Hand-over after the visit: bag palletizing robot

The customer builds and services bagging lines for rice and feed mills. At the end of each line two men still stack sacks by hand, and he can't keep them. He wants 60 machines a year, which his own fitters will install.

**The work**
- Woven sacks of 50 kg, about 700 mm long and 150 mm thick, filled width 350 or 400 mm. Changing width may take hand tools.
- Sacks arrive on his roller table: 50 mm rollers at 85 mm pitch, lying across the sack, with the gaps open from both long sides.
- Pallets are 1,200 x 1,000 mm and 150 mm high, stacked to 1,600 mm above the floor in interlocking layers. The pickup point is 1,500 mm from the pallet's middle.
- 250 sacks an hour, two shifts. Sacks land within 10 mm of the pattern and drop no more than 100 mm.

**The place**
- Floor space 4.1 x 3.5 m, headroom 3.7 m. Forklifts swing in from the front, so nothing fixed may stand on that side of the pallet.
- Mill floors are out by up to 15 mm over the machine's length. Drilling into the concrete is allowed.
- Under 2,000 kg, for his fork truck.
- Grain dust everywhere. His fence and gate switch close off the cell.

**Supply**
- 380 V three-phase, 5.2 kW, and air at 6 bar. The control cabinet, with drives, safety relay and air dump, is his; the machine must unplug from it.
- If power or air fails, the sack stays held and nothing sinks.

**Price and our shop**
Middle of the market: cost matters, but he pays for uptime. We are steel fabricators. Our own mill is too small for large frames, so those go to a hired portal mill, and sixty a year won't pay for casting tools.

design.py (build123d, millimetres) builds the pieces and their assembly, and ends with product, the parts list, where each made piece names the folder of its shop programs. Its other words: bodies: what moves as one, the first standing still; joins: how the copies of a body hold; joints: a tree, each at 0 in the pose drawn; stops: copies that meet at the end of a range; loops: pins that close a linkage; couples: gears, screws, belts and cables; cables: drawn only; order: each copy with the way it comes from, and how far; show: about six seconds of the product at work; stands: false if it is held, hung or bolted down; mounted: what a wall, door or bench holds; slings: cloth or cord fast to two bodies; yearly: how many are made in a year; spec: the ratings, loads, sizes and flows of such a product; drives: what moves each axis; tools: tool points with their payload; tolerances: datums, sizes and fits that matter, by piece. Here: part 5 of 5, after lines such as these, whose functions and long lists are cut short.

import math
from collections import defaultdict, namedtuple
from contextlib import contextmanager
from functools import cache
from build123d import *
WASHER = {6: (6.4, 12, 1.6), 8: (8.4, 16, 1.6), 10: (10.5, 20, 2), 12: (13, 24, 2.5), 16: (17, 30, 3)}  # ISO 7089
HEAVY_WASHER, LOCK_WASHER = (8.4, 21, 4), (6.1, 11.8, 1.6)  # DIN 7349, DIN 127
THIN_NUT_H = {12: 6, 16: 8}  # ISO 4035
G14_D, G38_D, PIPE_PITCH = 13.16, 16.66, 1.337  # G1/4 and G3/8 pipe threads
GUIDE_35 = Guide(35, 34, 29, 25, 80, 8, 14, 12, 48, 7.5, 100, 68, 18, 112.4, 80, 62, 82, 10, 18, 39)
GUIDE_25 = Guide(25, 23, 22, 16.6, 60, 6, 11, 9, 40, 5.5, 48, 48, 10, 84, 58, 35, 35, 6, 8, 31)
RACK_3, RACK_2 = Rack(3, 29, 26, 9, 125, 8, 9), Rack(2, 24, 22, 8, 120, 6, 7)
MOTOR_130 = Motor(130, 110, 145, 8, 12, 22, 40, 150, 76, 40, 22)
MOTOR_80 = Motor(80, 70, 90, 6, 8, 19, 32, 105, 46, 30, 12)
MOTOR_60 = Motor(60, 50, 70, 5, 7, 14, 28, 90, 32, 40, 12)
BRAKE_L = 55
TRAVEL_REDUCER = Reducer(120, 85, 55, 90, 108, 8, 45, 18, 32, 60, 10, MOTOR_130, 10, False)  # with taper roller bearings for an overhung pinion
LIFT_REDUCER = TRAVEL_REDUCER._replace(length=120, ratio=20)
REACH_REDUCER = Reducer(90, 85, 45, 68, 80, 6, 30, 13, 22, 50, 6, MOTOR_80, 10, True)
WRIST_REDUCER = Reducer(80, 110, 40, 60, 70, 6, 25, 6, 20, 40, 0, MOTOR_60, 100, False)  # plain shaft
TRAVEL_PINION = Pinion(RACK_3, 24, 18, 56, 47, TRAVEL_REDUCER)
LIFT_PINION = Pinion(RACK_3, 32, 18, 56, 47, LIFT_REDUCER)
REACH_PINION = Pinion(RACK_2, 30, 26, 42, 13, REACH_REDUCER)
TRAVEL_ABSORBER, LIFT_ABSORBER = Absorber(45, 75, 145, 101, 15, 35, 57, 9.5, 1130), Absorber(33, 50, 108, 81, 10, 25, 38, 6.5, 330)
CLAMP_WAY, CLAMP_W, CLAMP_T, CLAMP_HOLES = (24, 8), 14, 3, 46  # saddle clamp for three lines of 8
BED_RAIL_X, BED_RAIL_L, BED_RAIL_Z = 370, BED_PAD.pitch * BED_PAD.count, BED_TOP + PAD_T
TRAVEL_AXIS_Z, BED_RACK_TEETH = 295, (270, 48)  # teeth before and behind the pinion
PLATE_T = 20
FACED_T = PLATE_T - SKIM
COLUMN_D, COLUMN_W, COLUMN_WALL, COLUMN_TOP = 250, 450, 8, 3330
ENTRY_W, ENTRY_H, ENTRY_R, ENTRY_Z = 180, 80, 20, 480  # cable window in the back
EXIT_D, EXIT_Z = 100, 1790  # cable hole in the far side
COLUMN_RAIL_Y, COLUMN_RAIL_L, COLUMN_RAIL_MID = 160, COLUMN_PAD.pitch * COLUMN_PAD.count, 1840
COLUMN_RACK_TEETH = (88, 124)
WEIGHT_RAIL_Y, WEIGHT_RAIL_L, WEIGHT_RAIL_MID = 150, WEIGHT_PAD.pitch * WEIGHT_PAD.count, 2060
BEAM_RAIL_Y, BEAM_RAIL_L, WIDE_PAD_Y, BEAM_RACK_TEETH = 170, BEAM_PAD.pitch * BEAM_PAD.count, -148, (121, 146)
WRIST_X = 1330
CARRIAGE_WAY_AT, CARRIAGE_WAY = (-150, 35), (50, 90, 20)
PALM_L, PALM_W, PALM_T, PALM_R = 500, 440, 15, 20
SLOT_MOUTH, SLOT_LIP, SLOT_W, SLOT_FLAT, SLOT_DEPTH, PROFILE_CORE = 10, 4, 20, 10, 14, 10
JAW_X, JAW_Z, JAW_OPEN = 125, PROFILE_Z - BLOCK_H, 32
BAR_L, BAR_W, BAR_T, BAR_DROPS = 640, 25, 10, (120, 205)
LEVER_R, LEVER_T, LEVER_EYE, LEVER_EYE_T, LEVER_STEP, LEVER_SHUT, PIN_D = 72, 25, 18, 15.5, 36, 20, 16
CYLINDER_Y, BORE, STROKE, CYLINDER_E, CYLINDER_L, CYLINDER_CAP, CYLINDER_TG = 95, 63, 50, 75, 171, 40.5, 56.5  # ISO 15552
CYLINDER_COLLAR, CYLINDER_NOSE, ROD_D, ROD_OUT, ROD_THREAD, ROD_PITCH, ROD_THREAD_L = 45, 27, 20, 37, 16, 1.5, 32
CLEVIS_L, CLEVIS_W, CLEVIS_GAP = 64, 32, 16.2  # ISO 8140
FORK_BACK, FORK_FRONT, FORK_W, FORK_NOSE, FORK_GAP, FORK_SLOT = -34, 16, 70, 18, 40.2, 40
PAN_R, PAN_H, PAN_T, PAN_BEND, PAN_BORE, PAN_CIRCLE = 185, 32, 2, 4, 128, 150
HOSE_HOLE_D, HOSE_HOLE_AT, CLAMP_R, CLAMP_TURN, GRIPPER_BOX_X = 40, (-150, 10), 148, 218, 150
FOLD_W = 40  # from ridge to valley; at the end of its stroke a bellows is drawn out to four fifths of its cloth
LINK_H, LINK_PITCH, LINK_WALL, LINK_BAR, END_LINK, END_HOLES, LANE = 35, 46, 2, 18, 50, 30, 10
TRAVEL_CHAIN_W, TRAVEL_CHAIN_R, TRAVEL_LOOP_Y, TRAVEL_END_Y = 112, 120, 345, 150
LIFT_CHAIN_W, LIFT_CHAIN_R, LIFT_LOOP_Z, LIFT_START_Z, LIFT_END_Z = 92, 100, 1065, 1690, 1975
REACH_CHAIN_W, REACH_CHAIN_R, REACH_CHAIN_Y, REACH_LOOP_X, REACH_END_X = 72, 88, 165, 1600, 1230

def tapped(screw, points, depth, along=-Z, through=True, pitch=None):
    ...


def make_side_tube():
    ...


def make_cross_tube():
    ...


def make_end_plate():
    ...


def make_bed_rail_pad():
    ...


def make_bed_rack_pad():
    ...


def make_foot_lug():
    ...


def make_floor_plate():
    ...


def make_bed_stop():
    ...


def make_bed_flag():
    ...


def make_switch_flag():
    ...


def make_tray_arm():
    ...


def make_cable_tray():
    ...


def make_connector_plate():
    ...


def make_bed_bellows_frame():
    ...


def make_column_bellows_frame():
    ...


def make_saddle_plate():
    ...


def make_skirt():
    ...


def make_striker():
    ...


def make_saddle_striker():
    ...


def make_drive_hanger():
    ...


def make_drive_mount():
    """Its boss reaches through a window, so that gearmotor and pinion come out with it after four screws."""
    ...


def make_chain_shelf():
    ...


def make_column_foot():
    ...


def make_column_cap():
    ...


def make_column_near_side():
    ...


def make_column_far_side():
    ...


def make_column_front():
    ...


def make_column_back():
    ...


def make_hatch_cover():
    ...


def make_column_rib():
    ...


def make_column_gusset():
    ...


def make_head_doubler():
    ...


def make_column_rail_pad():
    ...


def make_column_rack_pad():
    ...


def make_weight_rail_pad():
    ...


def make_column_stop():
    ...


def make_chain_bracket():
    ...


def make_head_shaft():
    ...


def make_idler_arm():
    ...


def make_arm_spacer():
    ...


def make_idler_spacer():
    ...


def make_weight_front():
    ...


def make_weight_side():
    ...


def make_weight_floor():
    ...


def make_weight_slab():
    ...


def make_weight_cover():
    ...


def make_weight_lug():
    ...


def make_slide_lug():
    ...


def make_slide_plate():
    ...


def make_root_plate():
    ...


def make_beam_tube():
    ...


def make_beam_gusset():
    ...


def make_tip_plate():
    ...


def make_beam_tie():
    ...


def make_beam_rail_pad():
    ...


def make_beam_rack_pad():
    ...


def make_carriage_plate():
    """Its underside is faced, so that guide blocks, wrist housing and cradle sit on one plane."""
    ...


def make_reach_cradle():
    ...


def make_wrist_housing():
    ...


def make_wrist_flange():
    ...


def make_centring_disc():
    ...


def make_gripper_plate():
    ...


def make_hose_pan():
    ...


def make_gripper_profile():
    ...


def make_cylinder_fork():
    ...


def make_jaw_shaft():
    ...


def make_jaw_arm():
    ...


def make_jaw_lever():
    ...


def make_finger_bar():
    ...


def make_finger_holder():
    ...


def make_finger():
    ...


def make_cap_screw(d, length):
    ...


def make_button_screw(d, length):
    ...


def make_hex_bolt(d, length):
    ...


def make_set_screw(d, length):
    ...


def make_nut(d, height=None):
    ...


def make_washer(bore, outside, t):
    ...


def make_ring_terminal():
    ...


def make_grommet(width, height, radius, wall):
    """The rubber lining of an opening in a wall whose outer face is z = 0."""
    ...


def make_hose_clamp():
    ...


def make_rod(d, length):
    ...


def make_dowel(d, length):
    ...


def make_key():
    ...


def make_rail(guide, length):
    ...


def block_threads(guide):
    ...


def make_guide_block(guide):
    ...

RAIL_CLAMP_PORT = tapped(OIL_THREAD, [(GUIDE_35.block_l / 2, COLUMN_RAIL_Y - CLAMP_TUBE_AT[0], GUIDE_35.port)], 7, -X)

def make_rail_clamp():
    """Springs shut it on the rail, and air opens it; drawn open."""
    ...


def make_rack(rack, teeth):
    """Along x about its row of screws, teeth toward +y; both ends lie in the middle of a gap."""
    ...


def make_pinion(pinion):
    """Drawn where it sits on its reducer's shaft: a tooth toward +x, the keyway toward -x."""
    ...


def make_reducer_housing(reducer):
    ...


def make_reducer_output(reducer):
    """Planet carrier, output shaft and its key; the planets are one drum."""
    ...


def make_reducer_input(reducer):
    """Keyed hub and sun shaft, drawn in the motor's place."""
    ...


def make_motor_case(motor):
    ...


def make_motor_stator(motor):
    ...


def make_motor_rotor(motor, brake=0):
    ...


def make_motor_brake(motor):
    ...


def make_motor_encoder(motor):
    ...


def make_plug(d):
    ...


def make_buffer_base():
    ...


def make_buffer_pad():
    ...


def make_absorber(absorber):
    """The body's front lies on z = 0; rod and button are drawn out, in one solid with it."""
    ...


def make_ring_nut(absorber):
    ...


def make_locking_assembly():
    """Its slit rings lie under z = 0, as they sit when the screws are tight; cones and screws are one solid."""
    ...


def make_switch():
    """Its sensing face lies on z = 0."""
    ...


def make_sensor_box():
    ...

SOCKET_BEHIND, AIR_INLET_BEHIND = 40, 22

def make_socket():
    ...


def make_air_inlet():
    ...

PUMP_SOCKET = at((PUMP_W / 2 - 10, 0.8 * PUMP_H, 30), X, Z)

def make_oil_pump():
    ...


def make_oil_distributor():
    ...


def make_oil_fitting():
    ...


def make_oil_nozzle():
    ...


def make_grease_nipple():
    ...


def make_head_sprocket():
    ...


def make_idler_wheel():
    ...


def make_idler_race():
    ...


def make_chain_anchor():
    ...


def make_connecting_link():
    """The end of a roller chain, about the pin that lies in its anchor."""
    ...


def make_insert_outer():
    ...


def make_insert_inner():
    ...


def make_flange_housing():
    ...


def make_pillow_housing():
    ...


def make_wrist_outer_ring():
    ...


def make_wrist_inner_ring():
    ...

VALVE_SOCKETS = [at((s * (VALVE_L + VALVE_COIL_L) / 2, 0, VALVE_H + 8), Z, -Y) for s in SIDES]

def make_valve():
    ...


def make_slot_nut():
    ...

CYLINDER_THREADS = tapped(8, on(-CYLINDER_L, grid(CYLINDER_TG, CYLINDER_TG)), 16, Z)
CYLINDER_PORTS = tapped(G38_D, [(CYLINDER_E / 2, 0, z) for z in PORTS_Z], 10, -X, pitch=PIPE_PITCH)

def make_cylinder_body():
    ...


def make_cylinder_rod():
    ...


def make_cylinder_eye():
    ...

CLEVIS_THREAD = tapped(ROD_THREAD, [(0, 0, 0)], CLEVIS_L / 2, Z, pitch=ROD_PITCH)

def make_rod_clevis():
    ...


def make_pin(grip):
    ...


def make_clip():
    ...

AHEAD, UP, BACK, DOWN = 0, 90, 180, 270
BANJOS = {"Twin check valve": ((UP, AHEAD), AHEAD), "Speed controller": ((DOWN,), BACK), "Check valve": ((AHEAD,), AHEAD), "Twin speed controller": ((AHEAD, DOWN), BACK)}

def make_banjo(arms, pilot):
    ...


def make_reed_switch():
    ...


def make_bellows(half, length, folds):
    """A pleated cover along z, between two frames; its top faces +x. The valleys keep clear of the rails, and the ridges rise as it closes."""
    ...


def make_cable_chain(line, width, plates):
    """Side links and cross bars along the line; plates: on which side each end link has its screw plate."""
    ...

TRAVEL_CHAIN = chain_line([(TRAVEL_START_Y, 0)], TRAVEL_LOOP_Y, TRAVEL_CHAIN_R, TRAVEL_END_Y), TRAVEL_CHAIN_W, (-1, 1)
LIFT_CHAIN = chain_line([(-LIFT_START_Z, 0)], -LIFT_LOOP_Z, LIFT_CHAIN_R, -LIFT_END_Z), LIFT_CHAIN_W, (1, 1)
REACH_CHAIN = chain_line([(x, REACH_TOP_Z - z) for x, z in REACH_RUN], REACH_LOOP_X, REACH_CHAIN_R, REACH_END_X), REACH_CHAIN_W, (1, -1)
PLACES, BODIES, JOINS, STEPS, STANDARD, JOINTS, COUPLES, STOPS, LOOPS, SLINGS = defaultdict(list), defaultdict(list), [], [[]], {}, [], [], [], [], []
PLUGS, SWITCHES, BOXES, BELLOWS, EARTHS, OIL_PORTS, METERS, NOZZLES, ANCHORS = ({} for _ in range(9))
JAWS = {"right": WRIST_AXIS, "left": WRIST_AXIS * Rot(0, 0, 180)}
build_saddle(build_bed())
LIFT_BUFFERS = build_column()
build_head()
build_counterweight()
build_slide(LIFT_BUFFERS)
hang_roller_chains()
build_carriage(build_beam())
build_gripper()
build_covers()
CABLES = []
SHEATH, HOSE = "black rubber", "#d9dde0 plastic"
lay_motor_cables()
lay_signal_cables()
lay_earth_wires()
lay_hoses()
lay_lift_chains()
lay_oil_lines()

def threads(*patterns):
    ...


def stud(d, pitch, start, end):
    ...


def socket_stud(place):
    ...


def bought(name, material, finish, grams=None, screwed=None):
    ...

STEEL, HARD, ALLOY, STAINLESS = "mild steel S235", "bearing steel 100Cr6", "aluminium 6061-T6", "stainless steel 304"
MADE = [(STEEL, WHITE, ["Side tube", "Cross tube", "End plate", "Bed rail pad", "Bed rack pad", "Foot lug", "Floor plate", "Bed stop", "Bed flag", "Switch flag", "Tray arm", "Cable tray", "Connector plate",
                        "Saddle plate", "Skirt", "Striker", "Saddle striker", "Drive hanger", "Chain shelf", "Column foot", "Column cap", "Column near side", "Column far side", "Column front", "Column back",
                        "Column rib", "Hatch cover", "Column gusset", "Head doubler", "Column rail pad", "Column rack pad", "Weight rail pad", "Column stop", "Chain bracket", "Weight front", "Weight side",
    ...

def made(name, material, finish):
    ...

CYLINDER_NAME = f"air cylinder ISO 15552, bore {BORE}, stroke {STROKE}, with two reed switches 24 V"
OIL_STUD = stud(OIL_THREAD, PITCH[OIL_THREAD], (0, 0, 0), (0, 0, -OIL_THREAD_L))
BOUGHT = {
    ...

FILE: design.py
    "Air inlet": bought("push-in bulkhead fitting G1/4 for tube 8", "brass C360", "chrome", None, stud(G14_D, PIPE_PITCH, (0, 0, 0), (0, 0, -AIR_INLET_BEHIND))),
    "Oil pump": bought("lubrication pump 24 V 20 W with 1 litre nylon tank", "PA6", "#c9b887 plastic", 1900, socket_stud(PUMP_SOCKET)),
    "Oil distributor": bought("oil distributor, five metering units with check valves, for tube 4", ALLOY, "aluminium"),
    "Rail clamp": bought(f"profile rail clamp size {GUIDE_35.size}, spring-shut, released by air at 5 bar, holds 4,000 N", "steel C45", "blackened steel", 2500, threads(block_threads(GUIDE_35), RAIL_CLAMP_PORT)),
    "Oil fitting": bought("straight fitting M6 for tube 4", "brass C360", "brass", None, OIL_STUD),
    "Oil nozzle": bought("drip nozzle M6 for tube 4", "brass C360", "brass", None, OIL_STUD),
    "Grease nipple": bought("grease nipple M6, DIN 71412 A, straight", STEEL, "zinc steel", 3.1, OIL_STUD),
    "Valve": bought("5/2 valve with two coils, bistable, 24 V 3 W, with push-in fittings for tube 8, silencers, and a supply branch for tube 4 that throttles the air on its way back", ALLOY, "aluminium", 330, [thread for socket in VALVE_SOCKETS for thread in socket_stud(socket)]),
    "Cylinder body": bought(CYLINDER_NAME, ALLOY, "aluminium", 1455, threads(CYLINDER_THREADS, CYLINDER_PORTS)),
    "Cylinder rod": bought(CYLINDER_NAME, "steel C45", "chrome", 545, stud(ROD_THREAD, ROD_PITCH, (0, 0, ROD_OUT), (0, 0, ROD_OUT + ROD_THREAD_L))),
    "Reed switch": bought(CYLINDER_NAME, "PA6", "black plastic"),
    "Cylinder eye": bought(f"rear eye ISO 15552 MP4, bore {BORE}", ALLOY, "aluminium"),
    "Rod clevis": bought(f"rod clevis ISO 8140 M{ROD_THREAD} x {ROD_PITCH}", STEEL, "zinc steel", None, threads(CLEVIS_THREAD)),
    "Tail pin": bought(f"clevis pin {PIN_D} with groove, grip {FORK_W}", "steel C45", "zinc steel"),
    "Rod pin": bought(f"clevis pin {PIN_D} with groove, grip {CLEVIS_W}", "steel C45", "zinc steel"),
    **{name: bought(f"{'pilot check valve with throttle and bleed button' if pilot == AHEAD else 'speed controller with pilot branch'} G3/8, {'one arm' if len(arms) == 1 else 'two arms'} for tube 8",
                    ALLOY, "aluminium", None, stud(G38_D, PIPE_PITCH, (0, 0, 0), (0, 0, -8))) for name, (arms, pilot) in BANJOS.items()},
    "Slot nut": bought("slot nut M8 for slot 10", STEEL, "zinc steel", None, threads(tapped(8, [(0, 0, -0.6)], SLOT_FLAT + 0.9))),
    "Heavy washer": bought("heavy washer DIN 7349 M8", STEEL, "zinc steel"),
    "Earth ring terminal": bought("crimp ring terminal M6, bare, 4-6 mm2", "copper", "tin"),
    "Earth lock washer": bought("spring lock washer M6, DIN 127 B", "spring steel", "zinc steel"),
    "Earth screw": {"bought": "ISO4762 M6x12"},
    "Entry grommet": bought(f"edge grommet {ENTRY_W} x {ENTRY_H}", "rubber", SHEATH),
    "Exit grommet": bought(f"open grommet {EXIT_D}", "rubber", SHEATH),
    "Carriage grommet": bought(f"edge grommet {CARRIAGE_WAY[0]} x {CARRIAGE_WAY[1]}", "rubber", SHEATH),
    "Hose grommet": bought(f"open grommet {HOSE_HOLE_D}", "rubber", SHEATH),
    "Hose clamp": bought(f"rubber-lined saddle clamp {CLAMP_WAY[0]} x {CLAMP_WAY[1]}", "PA6", "black plastic"),
    **{name: bought(f"pleated way cover, {2 * half} wide, {folds} folds of {FOLD_W}, {name.lower()}", "fabric", "black fabric") for name, (half, _, folds) in BELLOWS.items()},
    **{f"{name} cable chain": bought(f"cable chain {LINK_H} x {width}, radius {radius}, with strain-relief end links", "PA6", "black plastic")
       for name, width, radius in (("Travel", TRAVEL_CHAIN_W, TRAVEL_CHAIN_R), ("Lift", LIFT_CHAIN_W, LIFT_CHAIN_R), ("Reach", REACH_CHAIN_W, REACH_CHAIN_R))},
}

if __name__ == "__main__":
    assembly = Compound(children=[
        *[place * make_floor_plate() for place in PLACES["Floor plate"]],  # Floor plate
        *[place * make_side_tube() for place in PLACES["Side tube"]],  # Side tube
        *[place * make_cross_tube() for place in PLACES["Cross tube"]],  # Cross tube
        *[place * make_end_plate() for place in PLACES["End plate"]],  # End plate
        *[place * make_foot_lug() for place in PLACES["Foot lug"]],  # Foot lug
        *[place * make_bed_rail_pad() for place in PLACES["Bed rail pad"]],  # Bed rail pad
        *[place * make_bed_rack_pad() for place in PLACES["Bed rack pad"]],  # Bed rack pad
        *[place * make_bed_stop() for place in PLACES["Bed stop"]],  # Bed stop
        *[place * make_bed_flag() for place in PLACES["Bed flag"]],  # Bed flag
        *[place * make_switch_flag() for place in PLACES["Switch flag"]],  # Switch flag
        *[place * make_tray_arm() for place in PLACES["Tray arm"]],  # Tray arm
        *[place * make_connector_plate() for place in PLACES["Connector plate"]],  # Connector plate
        *[place * make_cable_tray() for place in PLACES["Cable tray"]],  # Cable tray
        *[place * make_saddle_plate() for place in PLACES["Saddle plate"]],  # Saddle plate
        *[place * make_saddle_striker() for place in PLACES["Saddle striker"]],  # Saddle striker
        *[place * make_striker() for place in PLACES["Striker"]],  # Striker
        *[place * make_skirt() for place in PLACES["Skirt"]],  # Skirt
        *[place * make_drive_hanger() for place in PLACES["Drive hanger"]],  # Drive hanger
        *[place * make_drive_mount() for place in PLACES["Drive mount"]],  # Drive mount
        *[place * make_chain_shelf() for place in PLACES["Chain shelf"]],  # Chain shelf
        *[place * make_column_foot() for place in PLACES["Column foot"]],  # Column foot
        *[place * make_column_near_side() for place in PLACES["Column near side"]],  # Column near side
        *[place * make_column_back() for place in PLACES["Column back"]],  # Column back
        *[place * make_column_rib() for place in PLACES["Column rib"]],  # Column rib
        *[place * make_column_front() for place in PLACES["Column front"]],  # Column front
        *[place * make_column_far_side() for place in PLACES["Column far side"]],  # Column far side
        *[place * make_head_doubler() for place in PLACES["Head doubler"]],  # Head doubler
        *[place * make_column_gusset() for place in PLACES["Column gusset"]],  # Column gusset
        *[place * make_column_rail_pad() for place in PLACES["Column rail pad"]],  # Column rail pad
        *[place * make_weight_rail_pad() for place in PLACES["Weight rail pad"]],  # Weight rail pad
        *[place * make_column_cap() for place in PLACES["Column cap"]],  # Column cap
        *[place * make_column_rack_pad() for place in PLACES["Column rack pad"]],  # Column rack pad
        *[place * make_column_stop() for place in PLACES["Column stop"]],  # Column stop
        *[place * make_hatch_cover() for place in PLACES["Hatch cover"]],  # Hatch cover
        *[place * make_chain_bracket() for place in PLACES["Chain bracket"]],  # Chain bracket
        *[place * make_head_shaft() for place in PLACES["Head shaft"]],  # Head shaft
        *[place * make_arm_spacer() for place in PLACES["Arm spacer"]],  # Arm spacer
        *[place * make_idler_arm() for place in PLACES["Idler arm"]],  # Idler arm
        *[place * make_idler_spacer() for place in PLACES["Idler spacer"]],  # Idler spacer
        *[place * make_weight_front() for place in PLACES["Weight front"]],  # Weight front
        *[place * make_weight_floor() for place in PLACES["Weight floor"]],  # Weight floor
        *[place * make_weight_side() for place in PLACES["Weight side"]],  # Weight side
        *[place * make_weight_lug() for place in PLACES["Weight lug"]],  # Weight lug
        *[place * make_weight_slab() for place in PLACES["Weight slab"]],  # Weight slab
        *[place * make_weight_cover() for place in PLACES["Weight cover"]],  # Weight cover
        *[place * make_slide_plate() for place in PLACES["Slide plate"]],  # Slide plate
        *[place * make_slide_lug() for place in PLACES["Slide lug"]],  # Slide lug
        *[place * make_root_plate() for place in PLACES["Root plate"]],  # Root plate
        *[place * make_beam_tube() for place in PLACES["Beam tube"]],  # Beam tube
        *[place * make_beam_gusset() for place in PLACES["Beam gusset"]],  # Beam gusset
        *[place * make_beam_tie() for place in PLACES["Beam tie"]],  # Beam tie
        *[place * make_tip_plate() for place in PLACES["Tip plate"]],  # Tip plate
        *[place * make_beam_rack_pad() for place in PLACES["Beam rack pad"]],  # Beam rack pad
        *[place * make_beam_rail_pad() for place in PLACES["Beam rail pad"]],  # Beam rail pad
        *[place * make_wrist_housing() for place in PLACES["Wrist housing"]],  # Wrist housing
        *[place * make_wrist_flange() for place in PLACES["Wrist flange"]],  # Wrist flange
        *[place * make_carriage_plate() for place in PLACES["Carriage plate"]],  # Carriage plate
        *[place * make_reach_cradle() for place in PLACES["Reach cradle"]],  # Reach cradle
        *[place * make_gripper_plate() for place in PLACES["Gripper plate"]],  # Gripper plate
        *[place * make_hose_pan() for place in PLACES["Hose pan"]],  # Hose pan
        *[place * make_gripper_profile() for place in PLACES["Gripper profile"]],  # Gripper profile
        *[place * make_cylinder_fork() for place in PLACES["Cylinder fork"]],  # Cylinder fork
        *[place * make_jaw_shaft() for place in PLACES["Jaw shaft"]],  # Jaw shaft
        *[place * make_jaw_lever() for place in PLACES["Jaw lever"]],  # Jaw lever
        *[place * make_jaw_arm() for place in PLACES["Jaw arm"]],  # Jaw arm
        *[place * make_finger_bar() for place in PLACES["Finger bar"]],  # Finger bar
        *[place * make_finger_holder() for place in PLACES["Finger holder"]],  # Finger holder
        *[place * make_finger() for place in PLACES["Finger"]],  # Finger
        *[place * make_centring_disc() for place in PLACES["Centring disc"]],  # Centring disc
        *[place * make_bed_bellows_frame() for place in PLACES["Bed bellows frame"]],  # Bed bellows frame
        *[place * make_column_bellows_frame() for place in PLACES["Column bellows frame"]],  # Column bellows frame
        *[place * make_rail(GUIDE_35, BED_RAIL_L) for place in PLACES["Bed rail"]],  # Bed rail
        *[place * make_guide_block(GUIDE_35) for place in PLACES["Guide block 35"]],  # Guide block 35
        *[place * make_rail_clamp() for place in PLACES["Rail clamp"]],  # Rail clamp
        *[place * make_oil_fitting() for place in PLACES["Oil fitting"]],  # Oil fitting
        *[place * make_rack(RACK_3, BED_RACK_TEETH) for place in PLACES["Bed rack"]],  # Bed rack
        *[place * make_socket() for place in PLACES["Power socket"]],  # Power socket
        *[place * make_socket() for place in PLACES["Signal socket"]],  # Signal socket
        *[place * make_air_inlet() for place in PLACES["Air inlet"]],  # Air inlet
        *[place * make_ring_terminal() for place in PLACES["Earth ring terminal"]],  # Earth ring terminal
        *[place * make_washer(*LOCK_WASHER) for place in PLACES["Earth lock washer"]],  # Earth lock washer
        *[place * make_cap_screw(6, 12) for place in PLACES["Earth screw"]],  # Earth screw
        *[place * make_buffer_base() for place in PLACES["Buffer base"]],  # Buffer base
        *[place * make_buffer_pad() for place in PLACES["Buffer pad"]],  # Buffer pad
        *[place * make_absorber(TRAVEL_ABSORBER) for place in PLACES["Travel absorber"]],  # Travel absorber
        *[place * make_ring_nut(TRAVEL_ABSORBER) for place in PLACES["Travel absorber nut"]],  # Travel absorber nut
        *[place * make_absorber(LIFT_ABSORBER) for place in PLACES["Lift absorber"]],  # Lift absorber
        *[place * make_ring_nut(LIFT_ABSORBER) for place in PLACES["Lift absorber nut"]],  # Lift absorber nut
        *[place * make_reducer_housing(TRAVEL_REDUCER) for place in PLACES["Travel reducer housing"]],  # Travel reducer housing
        *[place * make_reducer_output(TRAVEL_REDUCER) for place in PLACES["Travel reducer output"]],  # Travel reducer output
        *[place * make_reducer_input(TRAVEL_REDUCER) for place in PLACES["Travel reducer input"]],  # Travel reducer input
        *[place * make_motor_case(MOTOR_130) for place in PLACES["Travel motor case"]],  # Travel motor case
        *[place * make_motor_stator(MOTOR_130) for place in PLACES["Travel motor stator"]],  # Travel motor stator
        *[place * make_motor_rotor(MOTOR_130, BRAKE_L) for place in PLACES["Travel motor rotor"]],  # Travel motor rotor

        *[place * make_motor_encoder(MOTOR_130) for place in PLACES["Travel motor encoder"]],  # Travel motor encoder
        *[place * make_motor_brake(MOTOR_130) for place in PLACES["Travel motor brake"]],  # Travel motor brake
        *[place * make_plug(22) for place in PLACES["Plug M22"]],  # Plug M22
        *[place * make_plug(22) for place in PLACES["Power plug M22"]],  # Power plug M22
        *[place * make_pinion(TRAVEL_PINION) for place in PLACES["Travel pinion"]],  # Travel pinion
        *[place * make_switch() for place in PLACES["Limit switch"]],  # Limit switch
        *[place * make_sensor_box() for place in PLACES["Sensor box"]],  # Sensor box
        *[place * make_cable_chain(*TRAVEL_CHAIN) for place in PLACES["Travel cable chain"]],  # Travel cable chain
        *[place * make_rail(GUIDE_35, COLUMN_RAIL_L) for place in PLACES["Column rail"]],  # Column rail
        *[place * make_rail(GUIDE_25, WEIGHT_RAIL_L) for place in PLACES["Weight rail"]],  # Weight rail
        *[place * make_guide_block(GUIDE_25) for place in PLACES["Guide block 25"]],  # Guide block 25
        *[place * make_grease_nipple() for place in PLACES["Grease nipple"]],  # Grease nipple
        *[place * make_rack(RACK_3, COLUMN_RACK_TEETH) for place in PLACES["Column rack"]],  # Column rack
        *[place * make_oil_pump() for place in PLACES["Oil pump"]],  # Oil pump
        *[place * make_oil_distributor() for place in PLACES["Oil distributor"]],  # Oil distributor
        *[place * make_oil_nozzle() for place in PLACES["Oil nozzle"]],  # Oil nozzle
        *[place * make_plug(12) for place in PLACES["Plug M12"]],  # Plug M12
        *[place * make_plug(12) for place in PLACES["Power plug M12"]],  # Power plug M12
        *[place * make_grommet(ENTRY_W, ENTRY_H, ENTRY_R, COLUMN_WALL) for place in PLACES["Entry grommet"]],  # Entry grommet
        *[place * make_grommet(EXIT_D, EXIT_D, EXIT_D / 2, COLUMN_WALL) for place in PLACES["Exit grommet"]],  # Exit grommet
        *[place * make_flange_housing() for place in PLACES["Flange bearing housing"]],  # Flange bearing housing
        *[place * make_insert_outer() for place in PLACES["Flange bearing outer ring"]],  # Flange bearing outer ring
        *[place * make_insert_inner() for place in PLACES["Flange bearing inner ring"]],  # Flange bearing inner ring
        *[place * make_key() for place in PLACES["Key"]],  # Key
        *[place * make_head_sprocket() for place in PLACES["Head sprocket"]],  # Head sprocket
        *[place * make_idler_race() for place in PLACES["Idler race"]],  # Idler race
        *[place * make_idler_wheel() for place in PLACES["Idler wheel"]],  # Idler wheel
        *[place * make_chain_anchor() for place in PLACES["Chain anchor"]],  # Chain anchor
        *[place * make_connecting_link() for place in PLACES["Roller chain slide end"]],  # Roller chain slide end
        *[place * make_connecting_link() for place in PLACES["Roller chain counterweight end"]],  # Roller chain counterweight end
        *[place * make_reducer_housing(LIFT_REDUCER) for place in PLACES["Lift reducer housing"]],  # Lift reducer housing
        *[place * make_reducer_output(LIFT_REDUCER) for place in PLACES["Lift reducer output"]],  # Lift reducer output
        *[place * make_reducer_input(LIFT_REDUCER) for place in PLACES["Lift reducer input"]],  # Lift reducer input
        *[place * make_motor_case(MOTOR_130) for place in PLACES["Lift motor case"]],  # Lift motor case
        *[place * make_motor_stator(MOTOR_130) for place in PLACES["Lift motor stator"]],  # Lift motor stator
        *[place * make_motor_rotor(MOTOR_130, BRAKE_L) for place in PLACES["Lift motor rotor"]],  # Lift motor rotor
        *[place * make_motor_encoder(MOTOR_130) for place in PLACES["Lift motor encoder"]],  # Lift motor encoder
        *[place * make_motor_brake(MOTOR_130) for place in PLACES["Lift motor brake"]],  # Lift motor brake
        *[place * make_pinion(LIFT_PINION) for place in PLACES["Lift pinion"]],  # Lift pinion
        *[place * make_cable_chain(*LIFT_CHAIN) for place in PLACES["Lift cable chain"]],  # Lift cable chain
        *[place * make_rail(GUIDE_25, BEAM_RAIL_L) for place in PLACES["Beam rail"]],  # Beam rail
        *[place * make_rack(RACK_2, BEAM_RACK_TEETH) for place in PLACES["Beam rack"]],  # Beam rack
        *[place * make_reducer_housing(WRIST_REDUCER) for place in PLACES["Wrist reducer housing"]],  # Wrist reducer housing
        *[place * make_reducer_output(WRIST_REDUCER) for place in PLACES["Wrist reducer output"]],  # Wrist reducer output
        *[place * make_reducer_input(WRIST_REDUCER) for place in PLACES["Wrist reducer input"]],  # Wrist reducer input
        *[place * make_motor_case(MOTOR_60) for place in PLACES["Wrist motor case"]],  # Wrist motor case
        *[place * make_motor_stator(MOTOR_60) for place in PLACES["Wrist motor stator"]],  # Wrist motor stator
        *[place * make_motor_rotor(MOTOR_60) for place in PLACES["Wrist motor rotor"]],  # Wrist motor rotor
        *[place * make_motor_encoder(MOTOR_60) for place in PLACES["Wrist motor encoder"]],  # Wrist motor encoder
        *[place * make_wrist_outer_ring() for place in PLACES["Wrist outer ring"]],  # Wrist outer ring
        *[place * make_wrist_inner_ring() for place in PLACES["Wrist inner ring"]],  # Wrist inner ring
        *[place * make_locking_assembly() for place in PLACES["Locking assembly"]],  # Locking assembly
        *[place * make_reducer_housing(REACH_REDUCER) for place in PLACES["Reach reducer housing"]],  # Reach reducer housing
        *[place * make_reducer_output(REACH_REDUCER) for place in PLACES["Reach reducer output"]],  # Reach reducer output
        *[place * make_reducer_input(REACH_REDUCER) for place in PLACES["Reach reducer input"]],  # Reach reducer input
        *[place * make_motor_case(MOTOR_80) for place in PLACES["Reach motor case"]],  # Reach motor case
        *[place * make_motor_stator(MOTOR_80) for place in PLACES["Reach motor stator"]],  # Reach motor stator
        *[place * make_motor_rotor(MOTOR_80) for place in PLACES["Reach motor rotor"]],  # Reach motor rotor
        *[place * make_motor_encoder(MOTOR_80) for place in PLACES["Reach motor encoder"]],  # Reach motor encoder
        *[place * make_pinion(REACH_PINION) for place in PLACES["Reach pinion"]],  # Reach pinion
        *[place * make_grommet(*CARRIAGE_WAY, FACED_T) for place in PLACES["Carriage grommet"]],  # Carriage grommet
        *[place * make_valve() for place in PLACES["Valve"]],  # Valve
        *[place * make_cable_chain(*REACH_CHAIN) for place in PLACES["Reach cable chain"]],  # Reach cable chain
        *[place * make_grommet(HOSE_HOLE_D, HOSE_HOLE_D, HOSE_HOLE_D / 2, PALM_T + PAN_T) for place in PLACES["Hose grommet"]],  # Hose grommet
        *[place * make_hose_clamp() for place in PLACES["Hose clamp"]],  # Hose clamp
        *[place * make_slot_nut() for place in PLACES["Slot nut"]],  # Slot nut
        *[place * make_cylinder_body() for place in PLACES["Cylinder body"]],  # Cylinder body
        *[place * make_cylinder_rod() for place in PLACES["Cylinder rod"]],  # Cylinder rod
        *[place * make_reed_switch() for place in PLACES["Reed switch"]],  # Reed switch
        *[place * make_cylinder_eye() for place in PLACES["Cylinder eye"]],  # Cylinder eye
        *[place * make_rod_clevis() for place in PLACES["Rod clevis"]],  # Rod clevis
        *[place * make_banjo(*BANJOS["Twin check valve"]) for place in PLACES["Twin check valve"]],  # Twin check valve
        *[place * make_banjo(*BANJOS["Check valve"]) for place in PLACES["Check valve"]],  # Check valve
        *[place * make_banjo(*BANJOS["Twin speed controller"]) for place in PLACES["Twin speed controller"]],  # Twin speed controller
        *[place * make_banjo(*BANJOS["Speed controller"]) for place in PLACES["Speed controller"]],  # Speed controller
        *[place * make_pillow_housing() for place in PLACES["Pillow block housing"]],  # Pillow block housing
        *[place * make_insert_outer() for place in PLACES["Pillow block outer ring"]],  # Pillow block outer ring
        *[place * make_insert_inner() for place in PLACES["Pillow block inner ring"]],  # Pillow block inner ring
        *[place * make_washer(*HEAVY_WASHER) for place in PLACES["Heavy washer"]],  # Heavy washer
        *[place * make_pin(FORK_W) for place in PLACES["Tail pin"]],  # Tail pin
        *[place * make_pin(CLEVIS_W) for place in PLACES["Rod pin"]],  # Rod pin
        *[place * make_bellows(*BELLOWS["Near bed bellows"]) for place in PLACES["Near bed bellows"]],  # Near bed bellows
        *[place * make_bellows(*BELLOWS["Far bed bellows"]) for place in PLACES["Far bed bellows"]],  # Far bed bellows
        *[place * make_bellows(*BELLOWS["Lower column bellows"]) for place in PLACES["Lower column bellows"]],  # Lower column bellows
        *[place * make_bellows(*BELLOWS["Upper column bellows"]) for place in PLACES["Upper column bellows"]],  # Upper column bellows
        *[place * make_button_screw(5, 8) for place in PLACES["Button screw M5x8 with thread lock"]],  # Button screw M5x8 with thread lock
        *[place * make_button_screw(5, 10) for place in PLACES["Button screw M5x10 with thread lock"]],  # Button screw M5x10 with thread lock
        *[place * make_button_screw(5, 12) for place in PLACES["Button screw M5x12 with thread lock"]],  # Button screw M5x12 with thread lock
        *[place * make_button_screw(6, 16) for place in PLACES["Button screw M6x16 with thread lock"]],  # Button screw M6x16 with thread lock
        *[place * make_button_screw(8, 20) for place in PLACES["Button screw M8x20 with thread lock"]],  # Button screw M8x20 with thread lock
        *[place * make_cap_screw(4, 10) for place in PLACES["Cap screw M4x10 with thread lock"]],  # Cap screw M4x10 with thread lock
        *[place * make_cap_screw(5, 16) for place in PLACES["Cap screw M5x16"]],  # Cap screw M5x16
        *[place * make_cap_screw(5, 25) for place in PLACES["Cap screw M5x25"]],  # Cap screw M5x25
        *[place * make_cap_screw(5, 30) for place in PLACES["Cap screw M5x30"]],  # Cap screw M5x30
        *[place * make_cap_screw(6, 12) for place in PLACES["Cap screw M6x12 with thread lock"]],  # Cap screw M6x12 with thread lock
        *[place * make_cap_screw(6, 16) for place in PLACES["Cap screw M6x16 with thread lock"]],  # Cap screw M6x16 with thread lock
        *[place * make_cap_screw(6, 20) for place in PLACES["Cap screw M6x20"]],  # Cap screw M6x20
        *[place * make_cap_screw(6, 25) for place in PLACES["Cap screw M6x25"]],  # Cap screw M6x25
        *[place * make_cap_screw(8, 20) for place in PLACES["Cap screw M8x20 with thread lock"]],  # Cap screw M8x20 with thread lock
        *[place * make_cap_screw(8, 25) for place in PLACES["Cap screw M8x25"]],  # Cap screw M8x25
        *[place * make_cap_screw(8, 30) for place in PLACES["Cap screw M8x30"]],  # Cap screw M8x30
        *[place * make_cap_screw(8, 35) for place in PLACES["Cap screw M8x35"]],  # Cap screw M8x35
        *[place * make_cap_screw(8, 40) for place in PLACES["Cap screw M8x40"]],  # Cap screw M8x40
        *[place * make_cap_screw(10, 25) for place in PLACES["Cap screw M10x25"]],  # Cap screw M10x25
        *[place * make_cap_screw(10, 35) for place in PLACES["Cap screw M10x35"]],  # Cap screw M10x35
        *[place * make_cap_screw(16, 140) for place in PLACES["Cap screw M16x140"]],  # Cap screw M16x140
        *[place * make_clip() for place in PLACES["Clip 12"]],  # Clip 12
        *[place * make_dowel(8, 20) for place in PLACES["Dowel 8x20"]],  # Dowel 8x20
        *[place * make_dowel(12, 36) for place in PLACES["Dowel 12x36"]],  # Dowel 12x36
        *[place * make_hex_bolt(12, 40) for place in PLACES["Hex bolt M12x40"]],  # Hex bolt M12x40
        *[place * make_hex_bolt(16, 40) for place in PLACES["Hex bolt M16x40"]],  # Hex bolt M16x40
        *[place * make_hex_bolt(16, 55) for place in PLACES["Hex bolt M16x55 with thread lock"]],  # Hex bolt M16x55 with thread lock
        *[place * make_hex_bolt(20, 120) for place in PLACES["Hex bolt M20x120"]],  # Hex bolt M20x120
        *[place * make_nut(12) for place in PLACES["Nut M12"]],  # Nut M12
        *[place * make_nut(16) for place in PLACES["Nut M16"]],  # Nut M16
        *[place * make_nut(20) for place in PLACES["Nut M20"]],  # Nut M20
        *[place * make_rod(16, 420) for place in PLACES["Rod M16x420"]],  # Rod M16x420
        *[place * make_rod(20, 150) for place in PLACES["Rod M20x150"]],  # Rod M20x150
        *[place * make_set_screw(6, 6) for place in PLACES["Set screw M6x6 with thread lock"]],  # Set screw M6x6 with thread lock
        *[place * make_set_screw(6, 8) for place in PLACES["Set screw M6x8 with thread lock"]],  # Set screw M6x8 with thread lock
        *[place * make_set_screw(6, 12) for place in PLACES["Set screw M6x12 with thread lock"]],  # Set screw M6x12 with thread lock
        *[place * make_set_screw(6, 16) for place in PLACES["Set screw M6x16 with thread lock"]],  # Set screw M6x16 with thread lock
        *[place * make_nut(12, THIN_NUT_H[12]) for place in PLACES["Thin nut M12x1"]],  # Thin nut M12x1
        *[place * make_nut(16, THIN_NUT_H[16]) for place in PLACES["Thin nut M16x1.5"]],  # Thin nut M16x1.5
        *[place * make_washer(*WASHER[6]) for place in PLACES["Washer M6"]],  # Washer M6
        *[place * make_washer(*WASHER[8]) for place in PLACES["Washer M8"]],  # Washer M8
        *[place * make_washer(*WASHER[10]) for place in PLACES["Washer M10"]],  # Washer M10
        *[place * make_washer(*WASHER[12]) for place in PLACES["Washer M12"]],  # Washer M12
        *[place * make_washer(*WASHER[16]) for place in PLACES["Washer M16"]],  # Washer M16
    ])

OPEN, SHUT = {f"{side} jaw": 0 for side in JAWS}, {f"{side} jaw": -JAW_OPEN for side in JAWS}
product = {
    "name": "Travelling-column bag palletizer",
    "yearly": 60,
    "pieces": {**{name: made(name, material, finish) for material, finish, names in MADE for name in names}, **BOUGHT, **STANDARD},
    "bodies": dict(BODIES),
    "joins": JOINS,
    # Keep-out zone in the controller: with reach under -350, lift stays over -470 and the wrist at 0 or 180, so that the open jaws clear bed and gussets.
    "joints": sorted(JOINTS, key=lambda entry: list(BODIES).index(entry["on"])),
    # Software limits lie inside the switches, those of travel and reach by 20 mm. Past a switch, from full speed with a bag, at peak force and after 10 ms, travel (1,250 kg, 760 J) stops in 165, lift (160 J) in 45 and reach (57 J) in 36.
    # If a drive fails, the buffers take it all: travel 760 J of 1,130 with 12 kN, lift 230 J of 330, reach 57 J of 150. At the end of a buffer's stroke every block is still on its rail,
    # and the lift slows at under 1 g, so the counterweight stays on its chains.
    "stops": STOPS,
    "loops": LOOPS,
    "couples": COUPLES,
    "slings": SLINGS,
    # Motor torque x ratio x efficiency / pitch radius, and three times that at peak: travel 6.4 x 10 x 0.96 / 0.036, lift 6.4 x 20 x 0.94 / 0.048, reach 2.4 x 10 x 0.92 / 0.03.
    # Wrist 1.27 x 100 x 0.88, its peak held to 150 N m; gripper and bag (6.3 kg m2) are 12 times the rotor's inertia.
    # At peak the pinions load their reducers with 5.4, 7.9 and 2.3 kN and 184, 355 and 66 N m.
    # At 6 bar a jaw opens with 114 N m and shuts with 127; a bag of 50 kg asks 33, and 17 more for each m/s2, so it is held to 5.5 m/s2.
    #   With a bag the controller ramps at 2.5 m/s2, under the 2.9 at which a sack slides along the fingers.
    # The lift brake holds 5,000 N against 1,400 out of balance, and the travel brake 3,300 N. The lift drive is changed with the slide on its lower buffer.
    "drives": [{"joint": "travel", "by": ["Travel motor stator-1", "Travel motor rotor-1"], "rated": 1700, "peak": 5100, "speed": 1100, "brake": True},
               {"joint": "lift", "by": ["Lift motor stator-1", "Lift motor rotor-1"], "rated": 2500, "peak": 7400, "speed": 750, "brake": True},
               {"joint": "reach", "by": ["Reach motor stator-1", "Reach motor rotor-1"], "rated": 730, "peak": 2200, "speed": 900},
               {"joint": "wrist", "by": ["Wrist motor stator-1", "Wrist motor rotor-1"], "rated": 110, "peak": 150, "speed": 180},
               *[{"joint": f"{side} jaw", "by": [f"Cylinder body-{k}", f"Cylinder rod-{k}"], "rated": 110, "peak": 125, "speed": 100} for k, side in enumerate(JAWS, 1)]],
    "tools": [{"on": "Gripper plate-1", "at": [WRIST_X, 0, JAW_Z - BAR_DROPS[1]], "payload_kg": 50}],  # the bag lies on the fingers of both jaws
    # The cabinet (isolator, a breaker for each drive, a fuse for each 24 V output, PLC, four servo drives, safety relay) is left out; its cables plug into the connector plate.
    # Rail 380 V three-phase, 25 A, from the isolator: it feeds the travel and lift drives, and from one phase the reach and wrist drives (220 V, 10 A).
    # Rail 24 V, 10 A, from the cabinet's power supply: two brakes (0.9 A each), the oil pump (0.8 A), the valve's coils (0.13 A each) and the switches.
    # Air, 6 to 8 bar: in the cabinet a lockable shut-off, filter and regulator (6 bar), a safety dump and soft-start valve and a pressure switch (5 bar, PLC input);
    #   then the 8 mm hose to the valve, and from its two ports to both cylinders. A branch at the valve holds the rail clamp open; its throttle lets the brake stop the slide first. Without current the valve stays where it is, so the jaws don't move by themselves.
    #   A check valve on each cylinder keeps the bag held if the air is dumped or a hose bursts; its bleed button frees the jaw. Throttles at each port set both jaws to one speed.
    # Power socket: a cable from each drive to its motor, with its earth; 4 x 1.5 mm2 for travel and lift (5.5 A, peak 16 A), 4 x 0.75 mm2 for reach and wrist (4 A, peak 12 A).
    #   The travel and lift cables have a second pair for the brake, which the drive's brake output holds off. Earth wires bond bed, saddle, slide and carriage.
    # Signal socket: a screened cable from each absolute encoder and motor thermistor to its drive, and the trunk (18 x 0.25 mm2) through the four sensor boxes.
    #   Saddle box: two travel switches, the oil pump (PLC output). Slide box: two lift switches. Carriage box: two reach switches, the valve's two coils (PLC outputs).
    #   Gripper box: four reed switches (PLC inputs); the arm moves on only when both jaws report shut, or both open.
    #   Each limit switch goes to its drive's limit input, which stops the axis at peak force; a drive that trips or loses its supply shorts its motor and drops its brake, but travel's leaves its motor open.
    # The stop button on the pendant opens both channels of the safety relay: the drives brake, travel and reach at 2.5 m/s2, the brakes fall in at standstill, the torque is cut after 0.5 s, and the dump valve vents the air, which shuts the rail clamp, and the coils go dead.
    #   So does the gate of the user's fence, which alone guards the arm, the open reach rack, the head chains and the bed's underside.
    # Cable ties, and the small plugs on the sensor boxes, are not drawn
    "cables": CABLES,
    "order": STEPS[0],
    # Column and beam are squared on their bolts; the dowel holes are then reamed through both plates.
    "tolerances": {"together": [["Column foot", "Saddle plate"], ["Root plate", "Slide plate"]]},
    "show": [{"move": {"lift": -300}, "seconds": 0.6},
             {"move": SHUT, "seconds": 0.4},
             {"move": {"lift": 350}, "seconds": 1},
             {"move": {"travel": -1600, "reach": 400, "wrist": 90}, "seconds": 1.6},
             {"move": {"lift": -500}, "seconds": 1.3},
             {"move": OPEN, "seconds": 0.4},
             {"move": {"travel": 0, "lift": 0, "reach": 0, "wrist": 0}, "seconds": 1.6}],
    # The floor plates are held by two M20 concrete anchors each, which belong to the building.
    "stands": False,
    "mounted": [f"Floor plate-{k + 1}" for k in range(len(PLACES["Floor plate"]))],
    "spec": {"grams": 1540000,
             "size": [None, None, COLUMN_TOP + PLATE_T], "volts": 380, "watts": 5200},
}
